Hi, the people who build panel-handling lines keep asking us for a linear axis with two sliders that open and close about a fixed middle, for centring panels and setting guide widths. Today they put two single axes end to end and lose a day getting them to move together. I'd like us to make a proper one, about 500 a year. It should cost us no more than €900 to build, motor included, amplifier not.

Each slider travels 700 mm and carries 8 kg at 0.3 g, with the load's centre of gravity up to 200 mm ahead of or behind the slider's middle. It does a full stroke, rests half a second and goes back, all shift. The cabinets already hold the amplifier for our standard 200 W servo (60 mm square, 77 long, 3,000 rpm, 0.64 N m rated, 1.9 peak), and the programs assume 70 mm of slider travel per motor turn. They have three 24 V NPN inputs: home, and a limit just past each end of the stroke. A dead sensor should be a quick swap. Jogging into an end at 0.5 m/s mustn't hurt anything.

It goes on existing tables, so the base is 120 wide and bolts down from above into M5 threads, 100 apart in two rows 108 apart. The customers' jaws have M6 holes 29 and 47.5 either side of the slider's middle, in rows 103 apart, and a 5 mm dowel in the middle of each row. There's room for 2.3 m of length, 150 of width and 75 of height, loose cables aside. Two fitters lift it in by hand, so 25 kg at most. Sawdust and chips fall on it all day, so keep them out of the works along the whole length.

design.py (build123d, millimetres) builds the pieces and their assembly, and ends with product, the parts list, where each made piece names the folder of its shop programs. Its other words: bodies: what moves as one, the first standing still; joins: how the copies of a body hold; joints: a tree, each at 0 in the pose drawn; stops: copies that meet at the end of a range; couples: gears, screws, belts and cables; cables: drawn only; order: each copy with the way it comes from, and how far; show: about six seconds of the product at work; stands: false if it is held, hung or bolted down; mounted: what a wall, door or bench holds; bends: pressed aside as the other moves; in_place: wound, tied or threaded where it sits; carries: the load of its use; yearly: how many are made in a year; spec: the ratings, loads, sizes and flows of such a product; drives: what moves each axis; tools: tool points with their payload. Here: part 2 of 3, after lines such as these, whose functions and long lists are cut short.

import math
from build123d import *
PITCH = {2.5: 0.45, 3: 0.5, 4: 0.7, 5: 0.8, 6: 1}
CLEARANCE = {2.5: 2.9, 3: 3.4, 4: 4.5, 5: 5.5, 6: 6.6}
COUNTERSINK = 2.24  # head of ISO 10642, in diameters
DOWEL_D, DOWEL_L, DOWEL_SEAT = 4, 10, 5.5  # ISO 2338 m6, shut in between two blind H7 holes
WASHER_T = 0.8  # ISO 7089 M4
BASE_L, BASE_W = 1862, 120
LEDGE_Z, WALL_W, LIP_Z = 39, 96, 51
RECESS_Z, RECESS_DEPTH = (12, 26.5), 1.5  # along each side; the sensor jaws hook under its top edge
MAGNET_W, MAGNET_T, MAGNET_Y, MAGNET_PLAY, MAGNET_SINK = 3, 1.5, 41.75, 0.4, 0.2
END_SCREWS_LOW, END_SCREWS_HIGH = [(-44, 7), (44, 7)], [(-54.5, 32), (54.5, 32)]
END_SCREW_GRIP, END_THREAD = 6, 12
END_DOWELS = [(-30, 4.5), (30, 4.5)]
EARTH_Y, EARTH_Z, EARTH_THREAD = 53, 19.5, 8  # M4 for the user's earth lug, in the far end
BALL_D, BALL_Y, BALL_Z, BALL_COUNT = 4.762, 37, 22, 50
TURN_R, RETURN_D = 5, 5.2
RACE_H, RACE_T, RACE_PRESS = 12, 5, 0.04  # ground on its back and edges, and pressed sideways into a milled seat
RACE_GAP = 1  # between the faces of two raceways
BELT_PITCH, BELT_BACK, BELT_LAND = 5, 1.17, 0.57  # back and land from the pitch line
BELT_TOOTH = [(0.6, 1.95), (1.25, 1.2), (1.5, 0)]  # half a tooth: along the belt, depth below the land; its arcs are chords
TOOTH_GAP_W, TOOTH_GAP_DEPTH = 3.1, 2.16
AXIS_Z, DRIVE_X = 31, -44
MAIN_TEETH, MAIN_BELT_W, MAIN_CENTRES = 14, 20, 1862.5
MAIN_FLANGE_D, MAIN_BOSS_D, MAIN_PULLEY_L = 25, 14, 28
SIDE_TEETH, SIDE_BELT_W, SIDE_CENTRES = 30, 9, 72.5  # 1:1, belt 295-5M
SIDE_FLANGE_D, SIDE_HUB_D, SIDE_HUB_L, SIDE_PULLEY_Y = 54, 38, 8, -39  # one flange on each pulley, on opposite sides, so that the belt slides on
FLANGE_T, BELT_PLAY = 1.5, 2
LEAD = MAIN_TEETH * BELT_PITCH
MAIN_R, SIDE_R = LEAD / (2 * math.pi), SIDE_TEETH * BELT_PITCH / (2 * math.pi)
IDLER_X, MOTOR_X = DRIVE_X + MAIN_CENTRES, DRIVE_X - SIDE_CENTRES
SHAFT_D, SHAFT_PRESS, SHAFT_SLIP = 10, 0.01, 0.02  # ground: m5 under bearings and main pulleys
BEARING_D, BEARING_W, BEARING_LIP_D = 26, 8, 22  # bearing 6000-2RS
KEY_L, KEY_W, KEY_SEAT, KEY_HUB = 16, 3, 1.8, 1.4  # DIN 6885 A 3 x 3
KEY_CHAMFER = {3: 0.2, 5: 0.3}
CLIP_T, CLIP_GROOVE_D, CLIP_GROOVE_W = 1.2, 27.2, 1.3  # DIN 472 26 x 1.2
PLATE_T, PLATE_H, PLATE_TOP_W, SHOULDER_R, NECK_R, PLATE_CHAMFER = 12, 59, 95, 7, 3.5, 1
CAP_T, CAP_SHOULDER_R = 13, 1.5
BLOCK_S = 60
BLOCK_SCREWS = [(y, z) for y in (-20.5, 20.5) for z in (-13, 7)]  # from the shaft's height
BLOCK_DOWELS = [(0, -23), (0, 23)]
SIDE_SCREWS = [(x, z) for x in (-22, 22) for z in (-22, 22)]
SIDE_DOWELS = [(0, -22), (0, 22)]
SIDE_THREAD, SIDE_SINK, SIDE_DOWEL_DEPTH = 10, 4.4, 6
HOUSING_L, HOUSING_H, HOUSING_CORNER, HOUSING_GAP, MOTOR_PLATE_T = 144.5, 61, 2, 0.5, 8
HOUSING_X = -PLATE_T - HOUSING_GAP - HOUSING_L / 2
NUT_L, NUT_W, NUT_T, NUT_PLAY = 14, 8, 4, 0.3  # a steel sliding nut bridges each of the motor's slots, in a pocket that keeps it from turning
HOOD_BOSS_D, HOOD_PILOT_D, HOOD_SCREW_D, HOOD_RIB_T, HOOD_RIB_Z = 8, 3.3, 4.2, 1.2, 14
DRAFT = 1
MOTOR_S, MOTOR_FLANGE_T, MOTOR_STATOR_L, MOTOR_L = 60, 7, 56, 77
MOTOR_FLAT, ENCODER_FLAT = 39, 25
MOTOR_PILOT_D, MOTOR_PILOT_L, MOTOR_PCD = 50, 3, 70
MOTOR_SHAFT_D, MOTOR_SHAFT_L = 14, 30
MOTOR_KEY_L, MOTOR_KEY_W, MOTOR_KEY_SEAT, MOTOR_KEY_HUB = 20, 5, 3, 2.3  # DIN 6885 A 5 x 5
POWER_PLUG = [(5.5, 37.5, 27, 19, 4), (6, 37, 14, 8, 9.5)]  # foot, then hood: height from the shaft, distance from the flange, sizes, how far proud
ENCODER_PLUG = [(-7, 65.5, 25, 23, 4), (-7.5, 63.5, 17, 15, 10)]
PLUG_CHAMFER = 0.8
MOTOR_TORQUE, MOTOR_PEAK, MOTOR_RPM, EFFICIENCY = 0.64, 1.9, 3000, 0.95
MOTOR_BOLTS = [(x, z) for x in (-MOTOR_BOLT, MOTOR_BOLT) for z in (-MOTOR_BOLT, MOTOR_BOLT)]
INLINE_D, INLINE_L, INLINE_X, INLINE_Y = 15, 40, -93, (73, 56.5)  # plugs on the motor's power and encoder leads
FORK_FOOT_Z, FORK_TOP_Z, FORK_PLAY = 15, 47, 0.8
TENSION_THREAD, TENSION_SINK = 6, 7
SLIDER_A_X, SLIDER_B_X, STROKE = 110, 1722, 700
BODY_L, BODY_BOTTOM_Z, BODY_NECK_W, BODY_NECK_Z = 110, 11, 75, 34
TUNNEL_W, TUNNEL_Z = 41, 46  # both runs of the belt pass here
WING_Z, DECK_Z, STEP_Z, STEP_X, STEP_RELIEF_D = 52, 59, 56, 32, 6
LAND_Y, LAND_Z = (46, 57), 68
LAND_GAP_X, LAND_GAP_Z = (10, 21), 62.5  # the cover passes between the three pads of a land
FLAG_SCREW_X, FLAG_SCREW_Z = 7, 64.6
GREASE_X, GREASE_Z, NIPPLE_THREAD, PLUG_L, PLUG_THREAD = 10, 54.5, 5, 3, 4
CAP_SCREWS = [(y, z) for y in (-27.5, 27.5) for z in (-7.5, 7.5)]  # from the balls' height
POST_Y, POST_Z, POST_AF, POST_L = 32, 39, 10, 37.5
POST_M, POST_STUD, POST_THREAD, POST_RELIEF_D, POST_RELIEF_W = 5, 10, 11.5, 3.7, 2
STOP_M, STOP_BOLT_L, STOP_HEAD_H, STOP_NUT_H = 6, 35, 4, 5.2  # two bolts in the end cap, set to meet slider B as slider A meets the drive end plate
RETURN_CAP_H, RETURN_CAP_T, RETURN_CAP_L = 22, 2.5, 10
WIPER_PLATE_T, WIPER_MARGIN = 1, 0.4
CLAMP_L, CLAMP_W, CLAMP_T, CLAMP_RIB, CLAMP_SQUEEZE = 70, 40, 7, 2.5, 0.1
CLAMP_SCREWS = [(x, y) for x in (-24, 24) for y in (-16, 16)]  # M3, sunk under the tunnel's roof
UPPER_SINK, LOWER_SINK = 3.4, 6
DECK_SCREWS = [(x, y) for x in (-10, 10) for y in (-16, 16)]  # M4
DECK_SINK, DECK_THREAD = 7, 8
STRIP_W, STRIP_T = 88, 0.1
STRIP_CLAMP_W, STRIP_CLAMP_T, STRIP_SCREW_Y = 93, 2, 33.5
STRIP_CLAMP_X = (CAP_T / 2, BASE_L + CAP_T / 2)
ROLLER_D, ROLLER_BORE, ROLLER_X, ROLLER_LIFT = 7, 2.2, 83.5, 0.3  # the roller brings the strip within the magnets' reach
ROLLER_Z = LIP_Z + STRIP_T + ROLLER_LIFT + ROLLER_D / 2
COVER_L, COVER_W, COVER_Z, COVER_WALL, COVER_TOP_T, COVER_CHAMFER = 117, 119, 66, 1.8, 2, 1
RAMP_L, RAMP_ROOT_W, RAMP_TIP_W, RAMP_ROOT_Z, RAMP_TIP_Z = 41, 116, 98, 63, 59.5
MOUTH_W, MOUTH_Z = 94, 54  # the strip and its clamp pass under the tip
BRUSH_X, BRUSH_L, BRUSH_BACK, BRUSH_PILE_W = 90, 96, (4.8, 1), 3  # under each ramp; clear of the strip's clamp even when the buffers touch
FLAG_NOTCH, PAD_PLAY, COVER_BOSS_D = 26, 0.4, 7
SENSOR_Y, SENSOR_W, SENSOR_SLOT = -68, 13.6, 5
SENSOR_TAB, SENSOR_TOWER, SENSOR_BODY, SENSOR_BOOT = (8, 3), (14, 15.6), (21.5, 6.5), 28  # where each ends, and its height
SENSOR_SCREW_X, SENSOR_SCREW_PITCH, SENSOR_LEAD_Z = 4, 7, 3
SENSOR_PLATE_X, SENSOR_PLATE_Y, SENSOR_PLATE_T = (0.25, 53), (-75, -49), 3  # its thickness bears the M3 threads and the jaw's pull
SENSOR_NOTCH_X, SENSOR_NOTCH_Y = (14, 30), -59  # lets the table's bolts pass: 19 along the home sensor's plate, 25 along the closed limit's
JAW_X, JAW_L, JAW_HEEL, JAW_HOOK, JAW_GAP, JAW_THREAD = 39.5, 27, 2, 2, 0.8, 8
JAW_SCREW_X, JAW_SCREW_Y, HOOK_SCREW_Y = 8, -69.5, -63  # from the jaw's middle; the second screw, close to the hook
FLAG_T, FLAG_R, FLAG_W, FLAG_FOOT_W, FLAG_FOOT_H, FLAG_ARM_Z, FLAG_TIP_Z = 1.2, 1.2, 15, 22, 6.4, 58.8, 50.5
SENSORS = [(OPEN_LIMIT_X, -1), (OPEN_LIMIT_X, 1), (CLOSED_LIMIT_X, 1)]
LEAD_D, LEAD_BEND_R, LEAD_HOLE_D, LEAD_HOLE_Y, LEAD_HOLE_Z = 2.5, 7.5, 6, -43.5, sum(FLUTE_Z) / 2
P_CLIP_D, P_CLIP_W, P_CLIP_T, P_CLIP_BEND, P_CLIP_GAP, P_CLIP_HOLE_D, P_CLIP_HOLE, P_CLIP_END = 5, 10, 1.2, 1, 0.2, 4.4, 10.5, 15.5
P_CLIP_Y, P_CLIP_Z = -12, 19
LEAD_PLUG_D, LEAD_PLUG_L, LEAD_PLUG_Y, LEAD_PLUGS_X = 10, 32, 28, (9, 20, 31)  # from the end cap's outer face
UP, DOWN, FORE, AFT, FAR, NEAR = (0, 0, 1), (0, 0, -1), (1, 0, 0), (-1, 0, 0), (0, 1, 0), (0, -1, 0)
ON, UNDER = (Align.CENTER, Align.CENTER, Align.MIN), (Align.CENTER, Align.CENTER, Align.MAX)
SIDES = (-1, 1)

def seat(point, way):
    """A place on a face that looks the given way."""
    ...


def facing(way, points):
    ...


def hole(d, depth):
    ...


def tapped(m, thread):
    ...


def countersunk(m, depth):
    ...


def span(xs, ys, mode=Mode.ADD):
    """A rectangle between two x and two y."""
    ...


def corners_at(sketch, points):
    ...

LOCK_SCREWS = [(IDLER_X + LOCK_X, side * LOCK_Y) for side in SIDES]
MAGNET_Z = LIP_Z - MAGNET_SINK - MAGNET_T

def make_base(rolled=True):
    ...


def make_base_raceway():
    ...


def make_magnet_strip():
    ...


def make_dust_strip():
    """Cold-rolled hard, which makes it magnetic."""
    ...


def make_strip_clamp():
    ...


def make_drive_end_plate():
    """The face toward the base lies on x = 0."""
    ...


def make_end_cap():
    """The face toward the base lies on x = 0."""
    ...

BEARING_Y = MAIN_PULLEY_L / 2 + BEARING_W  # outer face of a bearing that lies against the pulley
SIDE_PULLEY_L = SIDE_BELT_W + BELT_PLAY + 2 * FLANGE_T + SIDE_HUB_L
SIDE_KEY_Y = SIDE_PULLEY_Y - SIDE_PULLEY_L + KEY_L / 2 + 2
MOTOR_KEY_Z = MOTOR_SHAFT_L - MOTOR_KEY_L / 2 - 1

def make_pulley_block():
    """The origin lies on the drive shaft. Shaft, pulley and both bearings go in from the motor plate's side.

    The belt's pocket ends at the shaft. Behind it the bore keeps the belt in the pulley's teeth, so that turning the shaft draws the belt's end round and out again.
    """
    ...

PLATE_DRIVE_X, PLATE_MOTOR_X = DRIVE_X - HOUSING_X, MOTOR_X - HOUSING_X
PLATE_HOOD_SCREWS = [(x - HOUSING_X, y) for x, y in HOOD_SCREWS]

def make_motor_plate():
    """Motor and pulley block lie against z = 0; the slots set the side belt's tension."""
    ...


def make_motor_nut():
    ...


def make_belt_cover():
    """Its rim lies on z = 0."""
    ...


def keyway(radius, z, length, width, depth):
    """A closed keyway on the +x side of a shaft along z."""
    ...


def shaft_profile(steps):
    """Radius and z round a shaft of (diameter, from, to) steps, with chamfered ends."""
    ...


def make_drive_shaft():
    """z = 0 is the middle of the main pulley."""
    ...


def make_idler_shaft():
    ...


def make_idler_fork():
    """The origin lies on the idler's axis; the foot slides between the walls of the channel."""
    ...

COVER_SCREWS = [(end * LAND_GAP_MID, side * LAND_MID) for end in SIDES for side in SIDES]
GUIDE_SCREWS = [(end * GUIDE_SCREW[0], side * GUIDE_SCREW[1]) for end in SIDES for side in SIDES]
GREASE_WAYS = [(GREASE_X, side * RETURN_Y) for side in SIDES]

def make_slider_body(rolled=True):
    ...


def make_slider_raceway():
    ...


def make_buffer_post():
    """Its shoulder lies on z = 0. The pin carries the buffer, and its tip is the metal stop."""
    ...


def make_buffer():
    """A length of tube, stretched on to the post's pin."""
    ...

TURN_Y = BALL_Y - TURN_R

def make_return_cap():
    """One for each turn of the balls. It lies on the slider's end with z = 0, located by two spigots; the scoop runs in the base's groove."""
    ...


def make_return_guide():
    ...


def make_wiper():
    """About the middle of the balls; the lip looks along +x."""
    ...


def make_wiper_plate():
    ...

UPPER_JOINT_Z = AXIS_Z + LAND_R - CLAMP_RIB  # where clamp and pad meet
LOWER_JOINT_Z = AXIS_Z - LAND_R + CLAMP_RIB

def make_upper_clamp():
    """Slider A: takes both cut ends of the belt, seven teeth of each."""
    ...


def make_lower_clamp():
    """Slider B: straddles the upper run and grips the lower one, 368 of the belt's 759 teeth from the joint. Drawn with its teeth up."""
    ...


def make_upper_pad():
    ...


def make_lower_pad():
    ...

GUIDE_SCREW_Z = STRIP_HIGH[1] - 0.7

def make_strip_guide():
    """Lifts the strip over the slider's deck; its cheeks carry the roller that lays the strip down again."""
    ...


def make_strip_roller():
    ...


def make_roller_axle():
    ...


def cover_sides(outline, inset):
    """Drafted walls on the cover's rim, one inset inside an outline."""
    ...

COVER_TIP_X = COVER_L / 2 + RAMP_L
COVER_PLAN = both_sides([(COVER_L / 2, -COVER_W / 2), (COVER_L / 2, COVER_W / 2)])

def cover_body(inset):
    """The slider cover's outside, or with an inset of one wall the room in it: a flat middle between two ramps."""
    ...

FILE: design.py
def cover_room():
    """The room in the slider cover, with the windows for the six pads and the mouths for the strip."""
    with BuildPart() as windows:
        with BuildSketch(Plane.XY.offset(DECK_Z)):
            for side in SIDES:
                across = (side * (LAND_Y[0] - PAD_PLAY), side * COVER_W)
                span((-LAND_GAP_X[0] - PAD_PLAY, LAND_GAP_X[0] + PAD_PLAY), across)
                for end in SIDES:
                    span((end * (LAND_GAP_X[1] - PAD_PLAY), end * (BODY_L / 2 + PAD_PLAY)), across)
        extrude(amount=COVER_Z - DECK_Z)
        add(cover_sides(COVER_PLAN, COVER_WALL), mode=Mode.INTERSECT)
    with BuildPart() as room:
        add(cover_body(COVER_WALL))
        with BuildSketch(Plane.XY.offset(LAND_GAP_Z)):  # seats under the four screws
            with Locations(*COVER_SCREWS):
                Circle(COVER_BOSS_D / 2)
        extrude(amount=COVER_Z - LAND_GAP_Z, mode=Mode.SUBTRACT)
        add(windows.part)
        with BuildSketch(Plane.XY.offset(WING_Z)):  # notches for the flag and the grease nipples
            for side in SIDES:
                span((-FLAG_NOTCH / 2, FLAG_NOTCH / 2), (side * (LAND_Y[1] - 0.5), side * (COVER_W / 2 + 2)))
        extrude(amount=COVER_Z - WING_Z, taper=DRAFT)
        with Locations((0, 0, WING_Z)):
            Box(2 * COVER_TIP_X + 4, MOUTH_W, MOUTH_Z - WING_Z, align=ON)
    return room.part


def make_slider_cover():
    with BuildPart() as cover:
        add(cover_body(0))
        add(cover_room(), mode=Mode.SUBTRACT)
        with Locations(*[(x, y, COVER_Z) for x, y in COVER_SCREWS]):
            countersunk(3, COVER_Z - LAND_GAP_Z)
    return cover.part


# ---------------------------------------------------------------- sensor mounts

SENSOR_SCREWS = [(SENSOR_SCREW_X, SENSOR_Y + side * SENSOR_SCREW_PITCH / 2) for side in SIDES]
JAW_SCREWS = [(JAW_X + JAW_SCREW_X, JAW_SCREW_Y), (JAW_X - JAW_SCREW_X, HOOK_SCREW_Y)]
JAW_HOLES = [(end * JAW_SCREW_X, y) for end in SIDES for y in (JAW_SCREW_Y, HOOK_SCREW_Y)]


def sensor_plate_outline():
    with BuildSketch() as outline:
        span(SENSOR_PLATE_X, SENSOR_PLATE_Y)
        span(SENSOR_NOTCH_X, (SENSOR_NOTCH_Y, SENSOR_PLATE_Y[1]), Mode.SUBTRACT)
        fillet(outline.vertices(), 1)
    return outline.sketch


def make_sensor_plate():
    """Turned over, it serves a sensor that faces the other way."""
    with BuildPart() as plate:
        extrude(sensor_plate_outline(), amount=SENSOR_PLATE_T / 2, both=True)
        with Locations(*[(x, y, SENSOR_PLATE_T / 2) for x, y in SENSOR_SCREWS]):
            hole(3, SENSOR_PLATE_T)
        with Locations(*[(x, y, SENSOR_PLATE_T / 2) for x, y in JAW_SCREWS]):
            hole(CLEARANCE[3], SENSOR_PLATE_T)
    return plate.part


def jaw_outline():
    """The section (y, z) of a sensor jaw: its heel bears on the plate, its hook under the ledge."""
    outer, wall, low = SENSOR_PLATE_Y[0], -BASE_W / 2 - 0.1, RECESS_Z[1] - JAW_HOOK
    tip = wall + RECESS_DEPTH
    return [(outer, LEDGE_Z), (outer, LEDGE_Z - 3), (wall - JAW_HOOK, low), (tip, low), (tip, RECESS_Z[1]), (wall, RECESS_Z[1]),
            (wall, LEDGE_Z - JAW_GAP), (outer + JAW_HEEL, LEDGE_Z - JAW_GAP), (outer + JAW_HEEL, LEDGE_Z)]


def make_sensor_jaw():
    """Its four threads serve a plate either way round."""
    with BuildPart() as jaw:
        with BuildSketch(Plane.YZ):
            Polygon(*jaw_outline(), align=None)
        extrude(amount=JAW_L / 2, both=True)
        with Locations(*[(x, y, LEDGE_Z - JAW_GAP) for x, y in JAW_HOLES]):
            tapped(3, JAW_THREAD)
    return jaw.part


def make_flag():
    foot_y, blade_y = -LAND_Y[1], SENSOR_Y + FLAG_T / 2
    with BuildPart() as flag:
        with BuildSketch(Plane.YZ) as section:
            Polygon((foot_y, FLAG_SCREW_Z), (foot_y - FLAG_T, FLAG_SCREW_Z), (foot_y - FLAG_T, FLAG_ARM_Z + FLAG_T), (blade_y - FLAG_T, FLAG_ARM_Z + FLAG_T),
                    (blade_y - FLAG_T, FLAG_TIP_Z), (blade_y, FLAG_TIP_Z), (blade_y, FLAG_ARM_Z), (foot_y, FLAG_ARM_Z), align=None)
            fillet(corners_at(section, [(-blade_y, FLAG_ARM_Z), (FLAG_T - foot_y, FLAG_ARM_Z + FLAG_T)]), FLAG_R)
            fillet(corners_at(section, [(-foot_y, FLAG_ARM_Z), (FLAG_T - blade_y, FLAG_ARM_Z + FLAG_T)]), FLAG_R + FLAG_T)
        extrude(amount=FLAG_W / 2, both=True)
        with BuildSketch(Plane.XZ.offset(-foot_y)):
            with Locations((0, FLAG_SCREW_Z)):
                RectangleRounded(FLAG_FOOT_W, FLAG_FOOT_H, 1)
        extrude(amount=FLAG_T)
        with facing(NEAR, [(end * FLAG_SCREW_X, foot_y - FLAG_T, FLAG_SCREW_Z) for end in SIDES]):
            hole(CLEARANCE[3], FLAG_T)
    return flag.part


# ---------------------------------------------------------------- bought parts

def make_servo_motor():
    """The flange's face lies on z = 0 and the shaft points along +z."""
    half = MOTOR_S / 2
    with BuildPart() as motor:
        with BuildSketch() as flange:
            Rectangle(MOTOR_S, MOTOR_S)
            fillet(flange.vertices(), 3)
            with Locations(*MOTOR_BOLTS):
                Circle(CLEARANCE[5] / 2, mode=Mode.SUBTRACT)
        extrude(amount=-MOTOR_FLANGE_T)
        Cylinder(MOTOR_PILOT_D / 2, MOTOR_PILOT_L, align=ON)
        with BuildSketch(Plane.XY.offset(-MOTOR_FLANGE_T)):  # stator, fluted for the mounting screws
            Rectangle(MOTOR_S, MOTOR_S)
            with GridLocations(MOTOR_S, MOTOR_S, 2, 2):
                RectangleRounded(MOTOR_S - MOTOR_FLAT, MOTOR_S - MOTOR_FLAT, 5, mode=Mode.SUBTRACT)
        extrude(amount=MOTOR_FLANGE_T - MOTOR_STATOR_L)
        with BuildSketch(Plane.XY.offset(-MOTOR_STATOR_L)) as encoder:  # encoder housing, notched for its own screws
            Rectangle(MOTOR_S, MOTOR_S)
            chamfer(encoder.vertices(), half - ENCODER_FLAT / 2)
            with PolarLocations(half + 1, 4, 45):
                Circle(4.5, mode=Mode.SUBTRACT)
        extrude(amount=MOTOR_STATOR_L - MOTOR_L)
        with BuildSketch(Plane.XY.offset(-MOTOR_STATOR_L)):
            with PolarLocations(half - 2.5, 4, 45):
                Circle(2.2)
        extrude(amount=-5)
        for y, back, tall, wide, proud in POWER_PLUG + ENCODER_PLUG:
            with BuildSketch(Plane.YZ.offset(-MOTOR_FLAT / 2)):
                with Locations((y, -back)):
                    RectangleRounded(tall, wide, 1.5)
            extrude(amount=MOTOR_FLAT / 2 - half - proud)
            chamfer(motor.faces(Select.LAST).sort_by(Axis.X)[0].edges(), PLUG_CHAMFER)
        with Locations((0, 0, MOTOR_PILOT_L)):
            hole(MOTOR_SHAFT_D + 0.06, MOTOR_PILOT_L + MOTOR_SHAFT_L)
    return motor.part


def make_servo_shaft():
    with BuildPart() as shaft:
        with BuildSketch(Plane.XZ):
            Polygon(*shaft_profile([(MOTOR_SHAFT_D, 0.1 - MOTOR_SHAFT_L, MOTOR_SHAFT_L)]), align=None)
        revolve(axis=Axis.Z)
        keyway(MOTOR_SHAFT_D / 2, MOTOR_KEY_Z, MOTOR_KEY_L, MOTOR_KEY_W, MOTOR_KEY_SEAT)
    return shaft.part


def make_inline_plug():
    with BuildPart() as plug:
        with BuildSketch(Plane.XZ):
            Polygon((0, 0), (4.5, 0), (6.5, 8), (6.5, 26), (INLINE_D / 2, 26), (INLINE_D / 2, INLINE_L), (5.5, INLINE_L), (5.5, 31), (0, 31), align=None)
        revolve(axis=Axis.Z)
    return plug.part


def flanged_teeth(teeth, belt_w, flange_d, z, flanges=(0, 1)):
    """The toothed rim of an HTD 5M pulley from z up, with its lower (0) and upper (1) flange; a groove looks along +x."""
    radius, face = teeth * BELT_PITCH / (2 * math.pi) - BELT_LAND, belt_w + BELT_PLAY
    with BuildSketch(Plane.XY.offset(z)) as rim:
        Circle(radius)
        with PolarLocations(radius, teeth):
            SlotOverall(2 * TOOTH_GAP_DEPTH, TOOTH_GAP_W, mode=Mode.SUBTRACT)
    extrude(rim.sketch, amount=face + 2 * FLANGE_T)
    with Locations(*[(0, 0, z + k * (FLANGE_T + face)) for k in flanges]):
        Cylinder(flange_d / 2, FLANGE_T, align=ON)


def keyed_bore(d, key_w, key_depth, length):
    with BuildSketch() as bore:
        Circle(d / 2)
        span((0, d / 2 + key_depth), (-key_w / 2, key_w / 2))
    extrude(bore.sketch, amount=length, both=True, mode=Mode.SUBTRACT)


def make_main_pulley():
    with BuildPart() as pulley:
        Cylinder(MAIN_BOSS_D / 2, MAIN_PULLEY_L)
        flanged_teeth(MAIN_TEETH, MAIN_BELT_W, MAIN_FLANGE_D, -(MAIN_BELT_W + BELT_PLAY) / 2 - FLANGE_T)
        keyed_bore(SHAFT_D, KEY_W, KEY_HUB, MAIN_PULLEY_L)
    return pulley.part


SET_SCREW_Z = SIDE_PULLEY_L - SIDE_HUB_L / 2


def side_pulley(bore, key_w, key_depth, flange):
    with BuildPart() as pulley:
        Cylinder(SIDE_HUB_D / 2, SIDE_PULLEY_L, align=ON)
        flanged_teeth(SIDE_TEETH, SIDE_BELT_W, SIDE_FLANGE_D, 0, [flange])
        keyed_bore(bore, key_w, key_depth, SIDE_PULLEY_L)
        with facing(FORE, [(SIDE_HUB_D / 2, 0, SET_SCREW_Z)]):
            hole(4, SIDE_HUB_D / 2)
    return pulley.part


def make_motor_pulley():
    return side_pulley(MOTOR_SHAFT_D, MOTOR_KEY_W, MOTOR_KEY_HUB, flange=1)


def make_driven_pulley():
    return side_pulley(SHAFT_D, KEY_W, KEY_HUB, flange=0)


def belt_point(s, h, r, centres):
    """The point s along a belt's loop, clockwise from the top of the pulley at the origin, and h outside the pitch line."""
    half = centres + math.pi * r
    s %= 2 * half
    back, s = s >= half, s % half
    turn = max(s - centres, 0) / r
    x, y = min(s, centres) + (r + h) * math.sin(turn), (r + h) * math.cos(turn)
    return (centres - x, -y) if back else (x, y)


def belt(r, centres, width, first_tooth):
    """An HTD 5M belt round two equal pulleys, at the origin and at x = centres."""
    tooth = [(-u, depth) for u, depth in BELT_TOOTH[::-1]] + BELT_TOOTH
    count = round(2 * (centres + math.pi * r) / BELT_PITCH)
    inside = [belt_point(first_tooth + k * BELT_PITCH + u, -BELT_LAND - depth, r, centres) for k in range(count) for u, depth in tooth]
    with BuildSketch() as back:
        with Locations((centres / 2, 0)):
            SlotCenterToCenter(centres, 2 * (r + BELT_BACK))
    section = Face(back.wire(), [Wire.make_polygon(inside)])
    return Solid.extrude(section.moved(Pos(0, 0, -width / 2)), (0, 0, width))


MAIN_FIRST_TOOTH = (SLIDER_A_X - DRIVE_X + BELT_PITCH / 2) % BELT_PITCH
SIDE_FIRST_TOOTH = (SIDE_CENTRES + MAIN_FIRST_TOOTH * SIDE_R / MAIN_R) % BELT_PITCH
IDLER_FIRST_TOOTH = (MAIN_FIRST_TOOTH - MAIN_CENTRES) % BELT_PITCH
MAIN_BELT_L, SIDE_BELT_L = round(2 * MAIN_CENTRES + LEAD), round(2 * SIDE_CENTRES + SIDE_TEETH * BELT_PITCH)


def make_main_belt():
    return belt(MAIN_R, MAIN_CENTRES, MAIN_BELT_W, MAIN_FIRST_TOOTH)


def make_side_belt():
    return belt(SIDE_R, SIDE_CENTRES, SIDE_BELT_W, SIDE_FIRST_TOOTH)


def make_balls():
    step = 2 * (BODY_L + math.pi * TURN_R) / BALL_COUNT
    with BuildPart() as balls:
        with Locations(*[Pos(-BODY_L / 2, 0) * Pos(belt_point(BODY_L / 2 + (k + 0.5) * step, 0, TURN_R, BODY_L)) for k in range(BALL_COUNT // 2)]):
            Sphere(BALL_D / 2)
    return balls.part


def ring(outside, bore, width):
    with BuildPart() as part:
        Cylinder(outside / 2, width, align=ON)
        Cylinder(bore / 2, width, align=ON, mode=Mode.SUBTRACT)
    return part.part


def make_bearing_inner():
    return ring(15.1, SHAFT_D, BEARING_W)


def make_bearing_outer():
    return ring(BEARING_D, 15.2, BEARING_W)


def make_circlip():
    with BuildPart() as clip:
        with BuildSketch():
            Circle(CLIP_GROOVE_D / 2)
            with Locations((0, 0.5)):
                Circle(CLIP_GROOVE_D / 2 - 2.3, mode=Mode.SUBTRACT)
            lugs = [(side * 4.6, 10) for side in SIDES]
            with Locations(*lugs):
                Circle(2.2)
                Circle(1, mode=Mode.SUBTRACT)
            span((-2.6, 2.6), (0, CLIP_GROOVE_D), Mode.SUBTRACT)
        extrude(amount=CLIP_T)
    return clip.part


def parallel_key(width, length):
    """DIN 6885 A: along x, with its underside on z = 0."""
    with BuildPart() as key:
        with BuildSketch():
            SlotOverall(length, width)
        extrude(amount=width)
        chamfer(key.faces().sort_by(Axis.Z)[0].edges() + key.faces().sort_by(Axis.Z)[-1].edges(), KEY_CHAMFER[width])
    return key.part


def screw(d, length, head):
    """A screw with a hexagon socket: "cap" (ISO 4762), "button" (ISO 7380), "sunk" (ISO 10642) or "set" (ISO 4026)."""
    r, tip = d / 2, 0.12 * d
    key = {2.5: 2, 3: 2.5, 4: 3, 5: 4, 6: 5}[d] * (1 if head == "cap" else 0.75 if head != "set" else 0.65)
    cap_r = {2.5: 4.5, 3: 5.5, 4: 7, 5: 8.5, 6: 10}[d] / 2
    crown = {"cap": [(r, 0), (cap_r, 0), (cap_r, 0.9 * d), (cap_r - 0.08 * d, d)],
             "button": [(r, 0), (0.95 * d, 0), (0.95 * d, 0.08 * d), (0.86 * d, 0.22 * d), (0.42 * d, 0.55 * d)],
             "sunk": [(r, -(COUNTERSINK - 1) * r), (COUNTERSINK * r, 0)], "set": [(r, 0)]}[head]
    top = crown[-1][1]
    with BuildPart() as part:
        with BuildSketch(Plane.XZ):
            Polygon((0, -length), (r - tip, -length), (r, tip - length), *crown, (0, top), align=None)
        revolve(axis=Axis.Z)
        with BuildSketch(Plane.XY.offset(top)):
            RegularPolygon(key / 2, 6, major_radius=False)
        extrude(amount=-0.35 * d, mode=Mode.SUBTRACT)
    return part.part


def make_tapping_screw():
    r = HOOD_SCREW_D / 2
    with BuildPart() as part:
        with BuildSketch(Plane.XZ):
            Polygon((0, -19), (0.4, -19), (r, -15.6), (r, 0), (4, 0), (4, 2), (2.6, 3.5), (0, 3.5), align=None)
        revolve(axis=Axis.Z)
        with Locations((0, 0, 3.5)):
            Box(4, 0.9, 3, mode=Mode.SUBTRACT)
            Box(0.9, 4, 3, mode=Mode.SUBTRACT)
    return part.part


def hexagon(across_flats, start, height):
    with BuildSketch(Plane.XY.offset(start)) as section:
        RegularPolygon(across_flats / 2, 6, major_radius=False)
    extrude(section.sketch, amount=height)


def make_end_stop():
    with BuildPart() as bolt:
        Cylinder(STOP_M / 2, STOP_BOLT_L, align=UNDER)
        chamfer(bolt.edges().group_by(Axis.Z)[0], 0.6)
        hexagon(POST_AF, 0, STOP_HEAD_H)
    return bolt.part


def make_stop_nut():
    with BuildPart() as nut:
        hexagon(POST_AF, 0, STOP_NUT_H)
        Cylinder(STOP_M / 2, STOP_NUT_H, align=ON, mode=Mode.SUBTRACT)
    return nut.part


def make_dowel():
    with BuildPart() as dowel:
        Cylinder(DOWEL_D / 2, DOWEL_L, align=ON)
        chamfer(dowel.edges().filter_by(GeomType.CIRCLE), 0.4)
    return dowel.part


def make_grease_nipple():
    with BuildPart() as nipple:
        with BuildSketch():
            RegularPolygon(2, 6, major_radius=False)
        extrude(amount=2)
        Cylinder(1.5, NIPPLE_THREAD - 1.5, align=UNDER)
        with Locations((0, 0, 2)):
            Cone(0.4, 1.6, 1.2, align=UNDER, mode=Mode.SUBTRACT)
    return nipple.part


def make_sensor():
    with BuildPart() as sensor:
        with BuildSketch(Plane.XZ):
            Polygon((0.5, 0), (SENSOR_BODY[0], 0), SENSOR_BODY, (SENSOR_TOWER[0], SENSOR_BODY[1]), SENSOR_TOWER,
                    (SENSOR_TAB[0], SENSOR_TOWER[1]), SENSOR_TAB, (0.5, SENSOR_TAB[1]), align=None)
        extrude(amount=SENSOR_W / 2, both=True)
        with Locations((SENSOR_TAB[0], 0, SENSOR_BODY[1])):
            Box(SENSOR_BODY[0], SENSOR_SLOT, SENSOR_TOWER[1], align=ON, mode=Mode.SUBTRACT)
        with Locations(*[(x, y - SENSOR_Y, SENSOR_TAB[1]) for x, y in SENSOR_SCREWS]):
            hole(CLEARANCE[3], SENSOR_TAB[1])
    return sensor.part


def make_sensor_plug():
    with BuildPart() as plug:
        with BuildSketch(Plane.YZ.offset(SENSOR_BODY[0])):
            with Locations((0, SENSOR_LEAD_Z)):
                RectangleRounded(11, 4.5, 1)
        extrude(amount=SENSOR_BOOT - SENSOR_BODY[0])
    return plug.part


def make_mouth_brush():
    """Drawn as it lies, from a slider's middle: its back under the cover's ramp, its pile bent on the strip."""
    back_w, back_t = BRUSH_BACK
    fall = (RAMP_ROOT_Z - RAMP_TIP_Z) / RAMP_L
    (x0, z0), (x1, z1) = [(x, RAMP_ROOT_Z - COVER_WALL - fall * (x - COVER_L / 2)) for x in (BRUSH_X - back_w / 2, BRUSH_X + back_w / 2)]
    with BuildPart() as brush:
        with BuildSketch(Plane.XZ):
            Polygon((x0, z0 - back_t), (x1, z1 - back_t), (x1, z1), (x0, z0), align=None)
            span((BRUSH_X - BRUSH_PILE_W / 2, BRUSH_X + BRUSH_PILE_W / 2), (LIP_Z + STRIP_T, z1 - back_t / 2))
        extrude(amount=BRUSH_L / 2, both=True)
    return brush.part


def make_lead_clip():
    """Its lower leg lies on z = 0; the leads run along y, and the screw is at +x."""
    loop, bend = (P_CLIP_D + P_CLIP_T) / 2, P_CLIP_BEND + P_CLIP_T / 2
    middle, upper = loop + P_CLIP_T / 2, 1.5 * P_CLIP_T + P_CLIP_GAP
    fall = math.degrees(math.asin((middle - upper - bend) / (loop + bend)))
    knee = (loop + bend) * math.cos(math.radians(fall))
    with BuildPart() as clip:
        with BuildLine(Plane.XZ) as path:
            Line((P_CLIP_END, P_CLIP_T / 2), (0, P_CLIP_T / 2))
            CenterArc((0, middle), loop, -90, -270 - fall)
            CenterArc((knee, upper + bend), bend, 180 - fall, 90 + fall)
            Line((knee, upper), (P_CLIP_END, upper))
        with BuildSketch(Plane(origin=(P_CLIP_END, 0, P_CLIP_T / 2), x_dir=FAR, z_dir=AFT)):
            Rectangle(P_CLIP_W, P_CLIP_T)
        sweep(path=path.line)
        with Locations((P_CLIP_HOLE, 0)):
            Cylinder(P_CLIP_HOLE_D / 2, P_CLIP_W, mode=Mode.SUBTRACT)
        fillet(clip.edges().filter_by(Axis.Z).group_by(Axis.X)[-1], 0.4 * P_CLIP_W)
    return clip.part


def make_lead_plug():
    """M8, moulded on its lead; the lead enters at z = 0."""
    r = LEAD_PLUG_D / 2
    with BuildPart() as plug:
        with BuildSketch(Plane.XZ):
            Polygon((0, 0), (2.5, 0), (4.5, 8), (4.5, 19), (r, 19), (r, 26), (4, 26), (4, LEAD_PLUG_L), (3, LEAD_PLUG_L), (3, 26), (0, 26), align=None)
        revolve(axis=Axis.Z)
    return plug.part


# ---------------------------------------------------------------- places

SLIDERS = [Pos(SLIDER_A_X, 0, 0), Pos(SLIDER_B_X, 0, 0)]
TURNS = (Rot(0, 0, 180), Rot(0, 0, 0))
ENDS = [slider * turn for slider in SLIDERS for turn in TURNS]  # the four slider ends, each looking along its +x
END_FACE = Plane(origin=(BODY_L / 2, 0, BALL_Z), x_dir=FAR, z_dir=FORE).location
POSTS = [slider * seat((end * BODY_L / 2, side * POST_Y, POST_Z), (end, 0, 0)) for slider in SLIDERS for end in SIDES for side in SIDES]
STOP_X = SLIDER_B_X + SLIDER_A_X + STOP_HEAD_H
PADS = [end * END_FACE * turn for end in ENDS for turn in TURNS]  # the eight turns of the balls
MAIN_TURN, IDLER_TURN, MOTOR_TURN = (Rot(0, 0, 90 - math.degrees(s / r)) for s, r in ((MAIN_FIRST_TOOTH, MAIN_R), (IDLER_FIRST_TOOTH, MAIN_R), (SIDE_FIRST_TOOTH, SIDE_R)))
DRIVE, IDLER, MOTOR = (Pos(x, y, AXIS_Z) * Rot(90, 0, 0) for x, y in ((DRIVE_X, 0), (IDLER_X, 0), (MOTOR_X, -BLOCK_S / 2)))
HOUSING = Pos(HOUSING_X, -BLOCK_S / 2, AXIS_Z) * Rot(90, 0, 0)
MOTOR_PULLEY = MOTOR * MOTOR_TURN * Pos(0, 0, -SIDE_PULLEY_Y - BLOCK_S / 2)
DRIVEN_PULLEY = DRIVE * MAIN_TURN * Pos(0, 0, -SIDE_PULLEY_Y)
BEARINGS = [DRIVE * Pos(0, 0, -BEARING_Y), DRIVE * Pos(0, 0, BLOCK_S / 2 - BEARING_W), IDLER * Pos(0, 0, -BEARING_Y), IDLER * Pos(0, 0, MAIN_PULLEY_L / 2)]
SPINDLES = [DRIVE * MAIN_TURN, IDLER * IDLER_TURN]
KEYS = [SPINDLES[k] * Pos(SHAFT_D / 2 - KEY_SEAT, 0, z) * Rot(0, 90, 0) for k, z in ((0, 0), (0, -SIDE_KEY_Y), (1, 0))]
DOWELS = ([seat((x - DOWEL_L / 2, y, z), FORE) for x in (0, BASE_L) for y, z in END_DOWELS]
          + [seat((-PLATE_T - DOWEL_L / 2, y, AXIS_Z + z), FORE) for y, z in BLOCK_DOWELS]
          + [seat((DRIVE_X + x, -(BLOCK_S + DOWEL_L) / 2, AXIS_Z + z), FAR) for x, z in SIDE_DOWELS])
SENSOR_Z = LEDGE_Z + SENSOR_PLATE_T
SENSOR_PLACES = [Pos(x, SENSOR_Y, SENSOR_Z) * TURNS[way > 0] for x, way in SENSORS]
CAP_FACE_X = BASE_L + CAP_T
P_CLIP = Plane(origin=(CAP_FACE_X, P_CLIP_Y, P_CLIP_Z), x_dir=DOWN, z_dir=FORE).location
P_CLIP_LEGS = 2 * P_CLIP_T + P_CLIP_GAP

if __name__ == "__main__":
    base_raceway, magnet_strip, strip_clamp = make_base_raceway(), make_magnet_strip(), make_strip_clamp()
    slider_body, slider_raceway, balls, slider_cover = make_slider_body(), make_slider_raceway(), make_balls(), make_slider_cover()
    return_cap, return_guide, wiper, wiper_plate = make_return_cap(), make_return_guide(), make_wiper(), make_wiper_plate()
    strip_guide, strip_roller, roller_axle, grease_nipple = make_strip_guide(), make_strip_roller(), make_roller_axle(), make_grease_nipple()
    mouth_brush = make_mouth_brush()
    main_pulley, bearing_inner, bearing_outer, shaft_key = make_main_pulley(), make_bearing_inner(), make_bearing_outer(), parallel_key(KEY_W, KEY_L)
    sensor, sensor_plug, sensor_plate, sensor_jaw, lead_plug = make_sensor(), make_sensor_plug(), make_sensor_plate(), make_sensor_jaw(), make_lead_plug()
    buffer_post, buffer, end_stop, stop_nut, inline_plug = make_buffer_post(), make_buffer(), make_end_stop(), make_stop_nut(), make_inline_plug()
    dowel, motor_nut, tapping_screw, washer = make_dowel(), make_motor_nut(), make_tapping_screw(), ring(9, 4.3, WASHER_T)
    cap_m3x10, cap_m3x25, cap_m4x12, cap_m5x16 = (screw(d, length, "cap") for d, length in ((3, 10), (3, 25), (4, 12), (5, 16)))
    button_m3x6, button_m3x20, sunk_m2x6, sunk_m3x10 = screw(3, 6, "button"), screw(3, 20, "button"), screw(2.5, 6, "sunk"), screw(3, 10, "sunk")
    set_m4x3, set_m4x4 = screw(4, PLUG_L, "set"), screw(4, 4, "set")
    assembly = Compound(children=[
        Pos(0, 0, 0) * make_base(),  # Base-1
        *[Pos(BASE_L / 2, side * (BALL_Y + RACE_GAP / 2), BALL_Z) * Rot(side * 90, 0, 0) * base_raceway for side in SIDES],  # Base raceway
        *[Pos(BASE_L / 2, side * MAGNET_Y, MAGNET_Z) * magnet_strip for side in SIDES],  # Magnet strip
        Pos(0, 0, 0) * make_dust_strip(),  # Dust strip-1
        *[Pos(x, 0, LIP_Z + STRIP_T) * strip_clamp for x in STRIP_CLAMP_X],  # Strip clamp
        *[Pos(x, side * STRIP_SCREW_Y, LIP_Z + STRIP_T + STRIP_CLAMP_T) * sunk_m2x6 for x in STRIP_CLAMP_X for side in SIDES],  # Strip screw
        Pos(0, 0, 0) * make_drive_end_plate(),  # Drive end plate-1
        Pos(BASE_L, 0, 0) * make_end_cap(),  # End cap-1
        *[seat((x, y, z), way) * cap_m5x16 for x, way in ((-END_SCREW_GRIP, AFT), (BASE_L + END_SCREW_GRIP, FORE)) for y, z in END_SCREWS_LOW + END_SCREWS_HIGH],  # End screw
        seat((BASE_L + END_SCREW_GRIP, EARTH_Y, EARTH_Z), FORE) * washer,  # Earth washer-1
        seat((BASE_L + END_SCREW_GRIP + WASHER_T, EARTH_Y, EARTH_Z), FORE) * cap_m4x12,  # Earth screw-1
        *[place * dowel for place in DOWELS],  # Dowel
        Pos(DRIVE_X, 0, AXIS_Z) * make_pulley_block(),  # Pulley block-1

        *[seat((END_SCREW_GRIP - PLATE_T, y, AXIS_Z + z), FORE) * cap_m5x16 for y, z in BLOCK_SCREWS],  # Block screw
        SPINDLES[0] * make_drive_shaft(),  # Drive shaft-1
        SPINDLES[1] * make_idler_shaft(),  # Idler shaft-1
        *[spindle * main_pulley for spindle in SPINDLES],  # Main pulley
        *[place * shaft_key for place in KEYS],  # Shaft key
        *[place * bearing_inner for place in BEARINGS],  # Bearing inner ring
        *[place * bearing_outer for place in BEARINGS],  # Bearing outer ring
        DRIVE * make_main_belt(),  # Main belt-1
        Pos(IDLER_X, 0, AXIS_Z) * make_idler_fork(),  # Idler fork-1
        IDLER * Pos(0, 0, BEARING_Y + (CLIP_GROOVE_W - CLIP_T) / 2) * make_circlip(),  # Circlip-1
        seat((BASE_L + CAP_T - TENSION_SINK, 0, AXIS_Z), FORE) * screw(TENSION_THREAD, 30, "cap"),  # Tension screw-1
        *[Pos(x, y, FORK_FOOT_Z) * washer for x, y in LOCK_SCREWS],  # Lock washer
        *[Pos(x, y, FORK_FOOT_Z + WASHER_T) * cap_m4x12 for x, y in LOCK_SCREWS],  # Lock screw
        *[Pos(STOP_X, side * POST_Y, POST_Z) * Rot(0, -90, 0) * Rot(0, 0, 90) * end_stop for side in SIDES],  # End stop
        *[Pos(BASE_L, side * POST_Y, POST_Z) * Rot(0, -90, 0) * Rot(0, 0, 90) * stop_nut for side in SIDES],  # End stop nut
        HOUSING * make_motor_plate(),  # Motor plate-1
        *[HOUSING * Pos(PLATE_DRIVE_X + x, y, MOTOR_PLATE_T - SIDE_SINK) * cap_m4x12 for x, y in SIDE_SCREWS],  # Plate screw
        MOTOR * make_servo_motor(),  # Servo motor-1
        MOTOR * MOTOR_TURN * make_servo_shaft(),  # Servo shaft-1
        *[MOTOR * seat((x, y, -MOTOR_FLANGE_T), DOWN) * cap_m5x16 for x, y in MOTOR_BOLTS],  # Motor screw
        *[MOTOR * Pos(x, y, MOTOR_PLATE_T - NUT_T) * motor_nut for x, y in MOTOR_BOLTS],  # Motor nut
        MOTOR * MOTOR_TURN * Pos(MOTOR_SHAFT_D / 2 - MOTOR_KEY_SEAT, 0, MOTOR_KEY_Z) * Rot(0, 90, 0) * parallel_key(MOTOR_KEY_W, MOTOR_KEY_L),  # Motor key-1
        MOTOR_PULLEY * make_motor_pulley(),  # Motor pulley-1
        DRIVEN_PULLEY * make_driven_pulley(),  # Driven pulley-1
        MOTOR_PULLEY * seat((MOTOR_SHAFT_D / 2 - MOTOR_KEY_SEAT + MOTOR_KEY_W + 4, 0, SET_SCREW_Z), FORE) * set_m4x4,  # Pulley screw-1
        DRIVEN_PULLEY * seat((SHAFT_D / 2 - KEY_SEAT + KEY_W + 4, 0, SET_SCREW_Z), FORE) * set_m4x4,  # Pulley screw-2
        Pos(MOTOR_X, SIDE_PULLEY_Y - (SIDE_PULLEY_L - SIDE_HUB_L) / 2, AXIS_Z) * Rot(90, 0, 0) * make_side_belt(),  # Side belt-1
        HOUSING * Pos(0, 0, MOTOR_PLATE_T) * make_belt_cover(),  # Belt cover-1
        *[HOUSING * seat((x, y, 0), DOWN) * tapping_screw for x, y in PLATE_HOOD_SCREWS],  # Belt cover screw
        *[seat((INLINE_X, y, INLINE_D / 2), FORE) * inline_plug for y in INLINE_Y],  # Motor lead plug
        *[slider * slider_body for slider in SLIDERS],  # Slider body
        *[slider * Pos(0, side * (BALL_Y - RACE_GAP / 2), BALL_Z) * Rot(-side * 90, 0, 0) * slider_raceway for slider in SLIDERS for side in SIDES],  # Slider raceway
        *[end * Pos(0, side * TURN_Y, BALL_Z) * balls for end in ENDS for side in SIDES],  # Balls
        *[pad * Pos(TURN_Y, 0, 0) * return_guide for pad in PADS],  # Return guide
        *[pad * return_cap for pad in PADS],  # Return cap
        *[pad * Pos(0, 0, RETURN_CAP_L) * wiper_plate for pad in PADS],  # Wiper plate
        *[pad * Pos(BALL_Y, 0, RETURN_CAP_L + WIPER_PLATE_T) * wiper for pad in PADS],  # Wiper
        *[end * END_FACE * Pos(y, z, RETURN_CAP_L + WIPER_PLATE_T) * button_m3x20 for end in ENDS for y, z in CAP_SCREWS],  # Return cap screw
        *[slider * Pos(x, y, DECK_Z) * set_m4x3 for slider in SLIDERS for x, y in GREASE_WAYS],  # Grease plug
        *[slider * Pos(GREASE_X, side * LAND_Y[1], GREASE_Z) * Rot(-side * 90, 0, 0) * grease_nipple for slider in SLIDERS for side in SIDES],  # Grease nipple
        *[place * buffer_post for place in POSTS],  # Buffer post
        *[place * Pos(0, 0, POST_L) * buffer for place in POSTS],  # Buffer
        SLIDERS[0] * Pos(0, 0, UPPER_JOINT_Z) * make_upper_clamp(),  # Upper clamp-1
        SLIDERS[0] * Pos(0, 0, UPPER_JOINT_Z) * Rot(180, 0, 0) * make_upper_pad(),  # Upper pad-1
        *[SLIDERS[0] * Pos(x, y, TUNNEL_Z - UPPER_SINK) * cap_m3x10 for x, y in CLAMP_SCREWS],  # Upper clamp screw
        SLIDERS[1] * Pos(0, 0, LOWER_JOINT_Z) * Rot(180, 0, 0) * make_lower_clamp(),  # Lower clamp-1
        SLIDERS[1] * Pos(0, 0, LOWER_JOINT_Z) * make_lower_pad(),  # Lower pad-1
        *[SLIDERS[1] * Pos(x, y, TUNNEL_Z - LOWER_SINK) * cap_m3x25 for x, y in CLAMP_SCREWS],  # Lower clamp screw
        *[slider * Pos(x, y, DECK_Z - DECK_SINK) * cap_m4x12 for slider in SLIDERS for x, y in DECK_SCREWS],  # Deck screw
        *[end * strip_guide for end in ENDS],  # Strip guide
        *[slider * Pos(x, y, GUIDE_SCREW_Z) * sunk_m3x10 for slider in SLIDERS for x, y in GUIDE_SCREWS],  # Guide screw
        *[end * seat((ROLLER_X, 0, ROLLER_Z), FAR) * strip_roller for end in ENDS],  # Strip roller
        *[end * seat((ROLLER_X, 0, ROLLER_Z), FAR) * roller_axle for end in ENDS],  # Roller axle
        *[end * mouth_brush for end in ENDS],  # Mouth brush
        *[slider * slider_cover for slider in SLIDERS],  # Slider cover
        *[slider * Pos(x, y, COVER_Z) * sunk_m3x10 for slider in SLIDERS for x, y in COVER_SCREWS],  # Slider cover screw
        SLIDERS[0] * make_flag(),  # Flag-1
        *[SLIDERS[0] * seat((end * FLAG_SCREW_X, -LAND_Y[1] - FLAG_T, FLAG_SCREW_Z), NEAR) * button_m3x6 for end in SIDES],  # Flag screw
        *[Pos(x, 0, LEDGE_Z + SENSOR_PLATE_T / 2) * Rot(0, 90 - 90 * way, 0) * sensor_plate for x, way in SENSORS],  # Sensor plate
        *[Pos(x + way * JAW_X, 0, 0) * sensor_jaw for x, way in SENSORS],  # Sensor jaw
        *[Pos(x + way * dx, y, SENSOR_Z) * cap_m3x10 for x, way in SENSORS for dx, y in JAW_SCREWS],  # Jaw screw
        *[place * sensor for place in SENSOR_PLACES],  # Sensor
        *[place * sensor_plug for place in SENSOR_PLACES],  # Sensor plug
        *[Pos(x + way * dx, y, SENSOR_Z + SENSOR_TAB[1]) * button_m3x6 for x, way in SENSORS for dx, y in SENSOR_SCREWS],  # Sensor screw
        *[seat((CAP_FACE_X + x, LEAD_PLUG_Y, LEAD_PLUG_D / 2), FAR) * lead_plug for x in LEAD_PLUGS_X],  # Sensor lead plug
        P_CLIP * make_lead_clip(),  # Lead clip-1
        P_CLIP * Pos(P_CLIP_HOLE, 0, P_CLIP_LEGS) * washer,  # Lead clip washer-1
        P_CLIP * Pos(P_CLIP_HOLE, 0, P_CLIP_LEGS + WASHER_T) * cap_m4x12,  # Lead clip screw-1
    ])


# ---------------------------------------------------------------- product

def copies(name, first, last=None):
    return [f"{name}-{k}" for k in range(first, (last or first) + 1)]


def of_slider(k, name, count):
    """The copies of a piece that belong to slider A (0) or B (1)."""
    return copies(name, k * count + 1, (k + 1) * count)


def thread(male, d, start, end, pitch=None):
    return {"male": male, "d": d, "pitch": pitch or PITCH[d], "from": start, "to": end}


def made(folder, material, finish, **more):
    return {"folder": folder, "material": material, "finish": finish, **more}


def bought(name, material, finish, grams, **more):
    return {"bought": name, "material": material, "finish": finish, "grams": grams, **more}


def put(names, way, travel):
    return {"put": names if isinstance(names, list) else [names], "from": list(way), "travel": travel}


def pressed_in(race, way):
    """A raceway is lowered into the base's channel and pressed sideways into its seat."""
    return {"put": [race], "path": [[2 * RACE_T * v for v in way], [LIP_Z * v for v in UP]]}


def slider_steps(k):
    """A slider is built aside, on a dummy rail that keeps its balls in."""
    steps = [{"put": of_slider(k, "Slider body", 1)}]
    steps += [put(copy, way, 30) for name in ("Slider raceway", "Grease nipple") for copy, way in zip(of_slider(k, name, 2), (NEAR, FAR))]
    steps.append(put(of_slider(k, "Grease plug", 2), UP, 20))
    for i, way in enumerate((AFT, FORE)):
        end = 2 * k + i
        steps += [put(of_slider(end, name, count), way, 70) for name, count in (
            ("Buffer post", 2), ("Return guide", 2), ("Balls", 2), ("Return cap", 2), ("Wiper plate", 2), ("Wiper", 2), ("Return cap screw", 4), ("Buffer", 2))]
        steps += [put(of_slider(end, "Strip guide", 1), UP, 30), put(of_slider(end, "Guide screw", 2), UP, 30)]
    return steps


def clamp_steps(k):
    """A belt clamp is closed from above in the open channel, with its slider pushed aside."""
    aside = {copy: [(1, -1)[k] * 2 * CLAMP_L, 0, 0] for copy in SLIDER_COPIES[k] if copy.rpartition("-")[0] not in FITTED_LATER}
    lower, upper, screws = (("Upper clamp-1", "Upper pad-1", "Upper clamp screw"), ("Lower pad-1", "Lower clamp-1", "Lower clamp screw"))[k]
    return [{**put(names, UP, 60), "aside": aside} for names in (lower, upper, copies(screws, 1, 4))] + [put(of_slider(k, "Deck screw", 4), UP, 30)]


def bearing(k):
    return [f"Bearing inner ring-{k}", f"Bearing outer ring-{k}"]


def key_way(turn):
    """The way that a shaft's keyway looks."""
    angle = math.radians(turn.orientation.Z)
    return (math.cos(angle), 0, math.sin(angle))


def sensor_lead(k):
    """From a sensor's plug between its jaw screws into the base's trough, along that and through the end cap, under the clip, and to its own plug."""
    (x, way), r, z = SENSORS[k], LEAD_BEND_R, SENSOR_Z + SENSOR_LEAD_Z
    y, low = ((-42.3, 43.6), (-45, 43.6), (-43.6, 46))[k]  # its lane in the trough
    du, dv = ((1.3, -0.8), (-1.3, -0.8), (0, 1.5))[k]  # its place in the bundle
    turn, clip_x = x + way * (SENSOR_BOOT + r + 2.5), CAP_FACE_X + P_CLIP_T + P_CLIP_D / 2
    through = [([x + way * SENSOR_BOOT, SENSOR_Y, z], (way, 0, 0)), ([turn - way * r, SENSOR_Y, z], (way, 0, 0)), ([turn, SENSOR_Y + r, z], FAR),
               ([turn, -43.6 - r, LEAD_HOLE_Z], FAR), ([turn + r, -43.6, LEAD_HOLE_Z], FORE)]
    through += [([turn + 5 * r, y, low], FORE), ([BASE_L - 4 * r, y, low], FORE), *[([at, LEAD_HOLE_Y + du, LEAD_HOLE_Z + dv], FORE) for at in (BASE_L, CAP_FACE_X)]]
    through += [([CAP_FACE_X + r + 3 + dv, LEAD_HOLE_Y + r + du, LEAD_HOLE_Z - r], (0, 0.6, -0.8))]
    through += [([clip_x + dv, P_CLIP_Y + end * P_CLIP_W / 2, P_CLIP_Z + du], FAR) for end in SIDES]
    through += [([CAP_FACE_X + LEAD_PLUGS_X[k], LEAD_PLUG_Y, LEAD_PLUG_D / 2], FAR)]
    return {"d": LEAD_D, "finish": "light grey plastic", "through": [["frame", point, list(way)] for point, way in through]}


def motor_lead(plug, y, d):
    """From a plug housing on the motor, round the back of the motor, to the lead's own plug."""
    height, back, _, wide, proud = plug[1]
    x, z = MOTOR_X - MOTOR_S / 2 - proud + d / 2 - 0.5, AXIS_Z + height
    r, lane = 3.1 * d, min(INLINE_Y)
    start = back + wide / 2 - BLOCK_S / 2
    through = [([x, y0, z], FAR) for y0 in (start, lane - r) if y0 == start or y0 > start + 1]
    through += [([x + r, lane, z], FORE), ([INLINE_X, y, INLINE_D / 2], FORE)]
    return {"d": d, "finish": "light grey plastic", "through": [["frame", point, list(way)] for point, way in through]}


ALUMINIUM, PROFILE, ACETAL, NITRILE = "aluminium 6061-T6", "aluminium 6063-T6", "acetal (POM)", "rubber NBR"
STAINLESS, STRIP_STEEL, RACE_STEEL, SHAFT_STEEL = "stainless steel 304", "stainless spring steel 301", "bearing steel 100Cr6", "steel C45"
ANODISED, IVORY, SATIN = "#f6f6f0 anodised aluminium", "#fafaf0 plastic", "#f8f8f6 stainless steel"
POST_STEEL, NUT_STEEL, URETHANE = "free-cutting steel 11SMnPb30", "mild steel S235", "TPU"
SERVO = "AC servo motor 200 W, 200 V, 0.64 N m, 3000 rpm, high-inertia rotor 0.29 kg cm2, 60 mm flange, 17-bit absolute encoder, with power and encoder leads"
PHOTO_SENSOR = "slotted photo sensor NPN 5-24 V 35 mA, slot 5 mm, with plug-in lead"
SLIDER_PIECES = [("Slider body", 1), ("Slider raceway", 2), ("Balls", 4), ("Return guide", 4), ("Return cap", 4), ("Wiper", 4), ("Wiper plate", 4),
                 ("Return cap screw", 8), ("Grease plug", 2), ("Grease nipple", 2), ("Buffer post", 4), ("Buffer", 4), ("Strip guide", 2),
                 ("Guide screw", 4), ("Deck screw", 4), ("Strip roller", 2), ("Roller axle", 2), ("Slider cover", 1), ("Slider cover screw", 4),
                 ("Mouth brush", 2)]
FITTED_LATER = ("Deck screw", "Strip roller", "Roller axle", "Slider cover", "Slider cover screw", "Mouth brush")
SLIDER_COPIES = [[copy for name, count in SLIDER_PIECES for copy in of_slider(k, name, count)] for k in (0, 1)]
STRIP_LIFTERS = [("Slider body", 2), ("Deck screw", 8), ("Strip guide", 4), ("Guide screw", 8), ("Strip roller", 4)]
THRUST = 1000 * EFFICIENCY / MAIN_R  # N on the belt for each N m of the motor
# The steel motor pulley adds 0.6 kg cm2 to the rotor, ahead of both belts; the loaded sliders' 23 kg cm2 are 26 times the two together
PAYLOAD = 8  # kg on each slider, at 0.3 g: 86 N with the drag while it speeds up, and under the rated thrust as a mean with a rest of 0.5 s after each stroke

product = {
    "name": "Twin-slider belt axis 120, lead 70, stroke 700, 200 W",
    "yearly": 500,
    "pieces": {
        "Base": made("base", PROFILE, ANODISED, set=True),
        "Base raceway": made("base_raceway", RACE_STEEL, "ground steel"),
        "Magnet strip": bought(f"rubber-bonded ferrite magnet strip 3 x 1.5, {BASE_L} long", "rubber", "black rubber", 30, flexible=True),
        "Dust strip": made("dust_strip", STRIP_STEEL, SATIN, flexible=True),
        "Strip clamp": made("strip_clamp", STAINLESS, SATIN),
        "Strip screw": {"bought": "ISO10642 M2.5x6", "finish": "zinc steel"},
        "Drive end plate": made("drive_end_plate", ALUMINIUM, ANODISED),
        "End cap": made("end_cap", ALUMINIUM, ANODISED),
        "End screw": {"bought": "ISO4762 M5x16", "finish": "zinc steel"},
        "Earth washer": {"bought": "ISO7089 M4"},
        "Earth screw": {"bought": "ISO4762 M4x12", "finish": "zinc steel"},
        "Dowel": {"bought": "ISO2338 4x10"},
        "Pulley block": made("pulley_block", ALUMINIUM, ANODISED),
        "Block screw": {"bought": "ISO4762 M5x16"},
        "Drive shaft": made("drive_shaft", SHAFT_STEEL, "bright steel"),
        "Idler shaft": made("idler_shaft", SHAFT_STEEL, "bright steel"),
        "Main pulley": bought("timing pulley HTD 5M, 14 teeth, 20 mm belt, bore 10, keyway", "aluminium 6061", "aluminium", 18),
        "Shaft key": bought("parallel key DIN6885 A 3 x 3 x 16, steel C45", "steel C45", "bright steel", 1.08),
        "Bearing inner ring": {"bought": "BEARING 6000"},
        "Bearing outer ring": {"bought": "BEARING 6000"},
        "Main belt": bought(f"timing belt HTD 5M, 20 wide, polyurethane with steel cords, open, {MAIN_BELT_L} long", "rubber", "black rubber", 310, flexible=True),
        "Idler fork": made("idler_fork", ALUMINIUM, ANODISED),
        "Circlip": bought("bore circlip DIN 472 26 x 1.2, groove 27.2 x 1.3", "spring steel", "blackened spring steel", 1.6, flexible=True),
        "Tension screw": {"bought": "ISO4762 M6x30"},
        "Lock washer": {"bought": "ISO7089 M4"},
        "Lock screw": {"bought": "ISO4762 M4x12"},
        "End stop": {"bought": "ISO4017 M6x35"},
        "End stop nut": {"bought": "ISO4032 M6"},
        "Motor plate": made("motor_plate", ALUMINIUM, ANODISED),
        "Plate screw": {"bought": "ISO4762 M4x12"},
        "Servo motor": bought(SERVO, "aluminium", "#e6e6d8 paint", 800),
        "Servo shaft": bought(SERVO, "steel C45", "bright steel", 75),
        "Motor screw": {"bought": "ISO4762 M5x16", "finish": "zinc steel"},
        "Motor nut": made("motor_nut", NUT_STEEL, "zinc steel"),
        "Motor key": bought("parallel key DIN6885 A 5 x 5 x 20, steel C45", "steel C45", "bright steel", 3.71),
        "Motor pulley": bought(f"timing pulley HTD 5M, {SIDE_TEETH} teeth, 9 mm belt, one flange, steel, bore 14, keyway", "steel C45", "blackened steel", 225,
                               threads=[thread(False, 4, [MOTOR_SHAFT_D / 2 + MOTOR_KEY_HUB, 0, SET_SCREW_Z], [SIDE_HUB_D / 2, 0, SET_SCREW_Z])]),
        "Driven pulley": bought(f"timing pulley HTD 5M, {SIDE_TEETH} teeth, 9 mm belt, one flange, bore 10, keyway", "aluminium 6061", "aluminium", 80,
                                threads=[thread(False, 4, [SHAFT_D / 2 + KEY_HUB, 0, SET_SCREW_Z], [SIDE_HUB_D / 2, 0, SET_SCREW_Z])]),
        "Pulley screw": {"bought": "ISO4026 M4x4"},
        "Side belt": bought(f"timing belt HTD 5M, 9 wide, endless, {SIDE_BELT_L} long, {SIDE_BELT_L // BELT_PITCH} teeth", "rubber", "black rubber", 9, flexible=True),
        "Belt cover": made("belt_cover", "ABS", IVORY),
        "Belt cover screw": {"bought": "TAPPING 4.2x19"},
        "Motor lead plug": bought("keyed circular cable plug M12 on a servo lead, 250 V 6 A", "PA6", "grey plastic", 15),
        "Slider body": made("slider_body", PROFILE, ANODISED, set=True, threads=[
            thread(False, POST_M, [end * BODY_L / 2, side * POST_Y, POST_Z], [end * (BODY_L / 2 - POST_THREAD), side * POST_Y, POST_Z]) for end in SIDES for side in SIDES]),
        "Slider raceway": made("slider_raceway", RACE_STEEL, "ground steel"),
        "Balls": bought(f"{BALL_COUNT // 2} bearing balls 3/16 inch, grade G10, sorted by gauge", "bearing steel", "chrome", 11),
        "Return guide": made("return_guide", ACETAL, "white plastic"),
        "Return cap": made("return_cap", ACETAL, "black plastic"),
        "Wiper": made("wiper", NITRILE, "black rubber"),
        "Wiper plate": made("wiper_plate", STAINLESS, "stainless steel"),
        "Return cap screw": {"bought": "ISO7380 M3x20"},
        "Grease plug": {"bought": "ISO4026 M4x3"},
        "Grease nipple": bought("funnel grease nipple M3, 4 across flats", "brass", "nickel", 0.4, threads=[thread(True, 3, [0, 0, 0], [0, 0, 1.5 - NIPPLE_THREAD])]),
        "Buffer post": made("buffer_post", POST_STEEL, "zinc steel", threads=[thread(True, POST_M, [0, 0, -POST_RELIEF_W], [0, 0, -POST_STUD])]),
        "Buffer": made("buffer", URETHANE, "amber rubber"),
        "Upper clamp": made("upper_clamp", ALUMINIUM, "aluminium"),
        "Upper pad": made("upper_pad", ALUMINIUM, "aluminium"),
        "Upper clamp screw": {"bought": "ISO4762 M3x10"},
        "Lower clamp": made("lower_clamp", ALUMINIUM, "aluminium"),
        "Lower pad": made("lower_pad", ALUMINIUM, "aluminium"),
        "Lower clamp screw": {"bought": "ISO4762 M3x25"},
        "Deck screw": {"bought": "ISO4762 M4x12"},
        "Strip guide": made("strip_guide", ACETAL, "white plastic"),
        "Guide screw": {"bought": "ISO10642 M3x10"},
        "Strip roller": made("strip_roller", ACETAL, "white plastic"),
        "Roller axle": made("roller_axle", STAINLESS, "stainless steel"),
        "Slider cover": made("slider_cover", "ABS", IVORY),
        "Mouth brush": bought(f"self-adhesive nylon pile strip, back 4.8 wide, 8 high, cut to {BRUSH_L}", "PA6", "black plastic", 1),
        "Slider cover screw": {"bought": "ISO10642 M3x10", "finish": "zinc steel"},
        "Flag": made("flag", STAINLESS, SATIN),
        "Flag screw": {"bought": "ISO7380 M3x6", "finish": "zinc steel"},
        "Sensor plate": made("sensor_plate", STAINLESS, SATIN),
        "Sensor jaw": made("sensor_jaw", PROFILE, "aluminium"),
        "Jaw screw": {"bought": "ISO4762 M3x10", "finish": "zinc steel"},
        "Sensor": bought(PHOTO_SENSOR, "PBT", "#e6e6d8 plastic", 3),
        "Sensor plug": bought(PHOTO_SENSOR, "PBT", "light grey plastic", 1),
        "Sensor screw": {"bought": "ISO7380 M3x6", "finish": "zinc steel"},
        "Sensor lead plug": bought("circular cable plug M8 A, 3 pins, straight, moulded on a sensor lead of 2 m, 60 V, 3 A", "PA6", "grey plastic", 6),
        "Lead clip": bought("nylon P-clip 5 mm, 10 wide, M4, black", "PA6", "black plastic", 0.6, flexible=True),
        "Lead clip washer": {"bought": "ISO7089 M4"},
        "Lead clip screw": {"bought": "ISO4762 M4x12", "finish": "zinc steel"},
    },
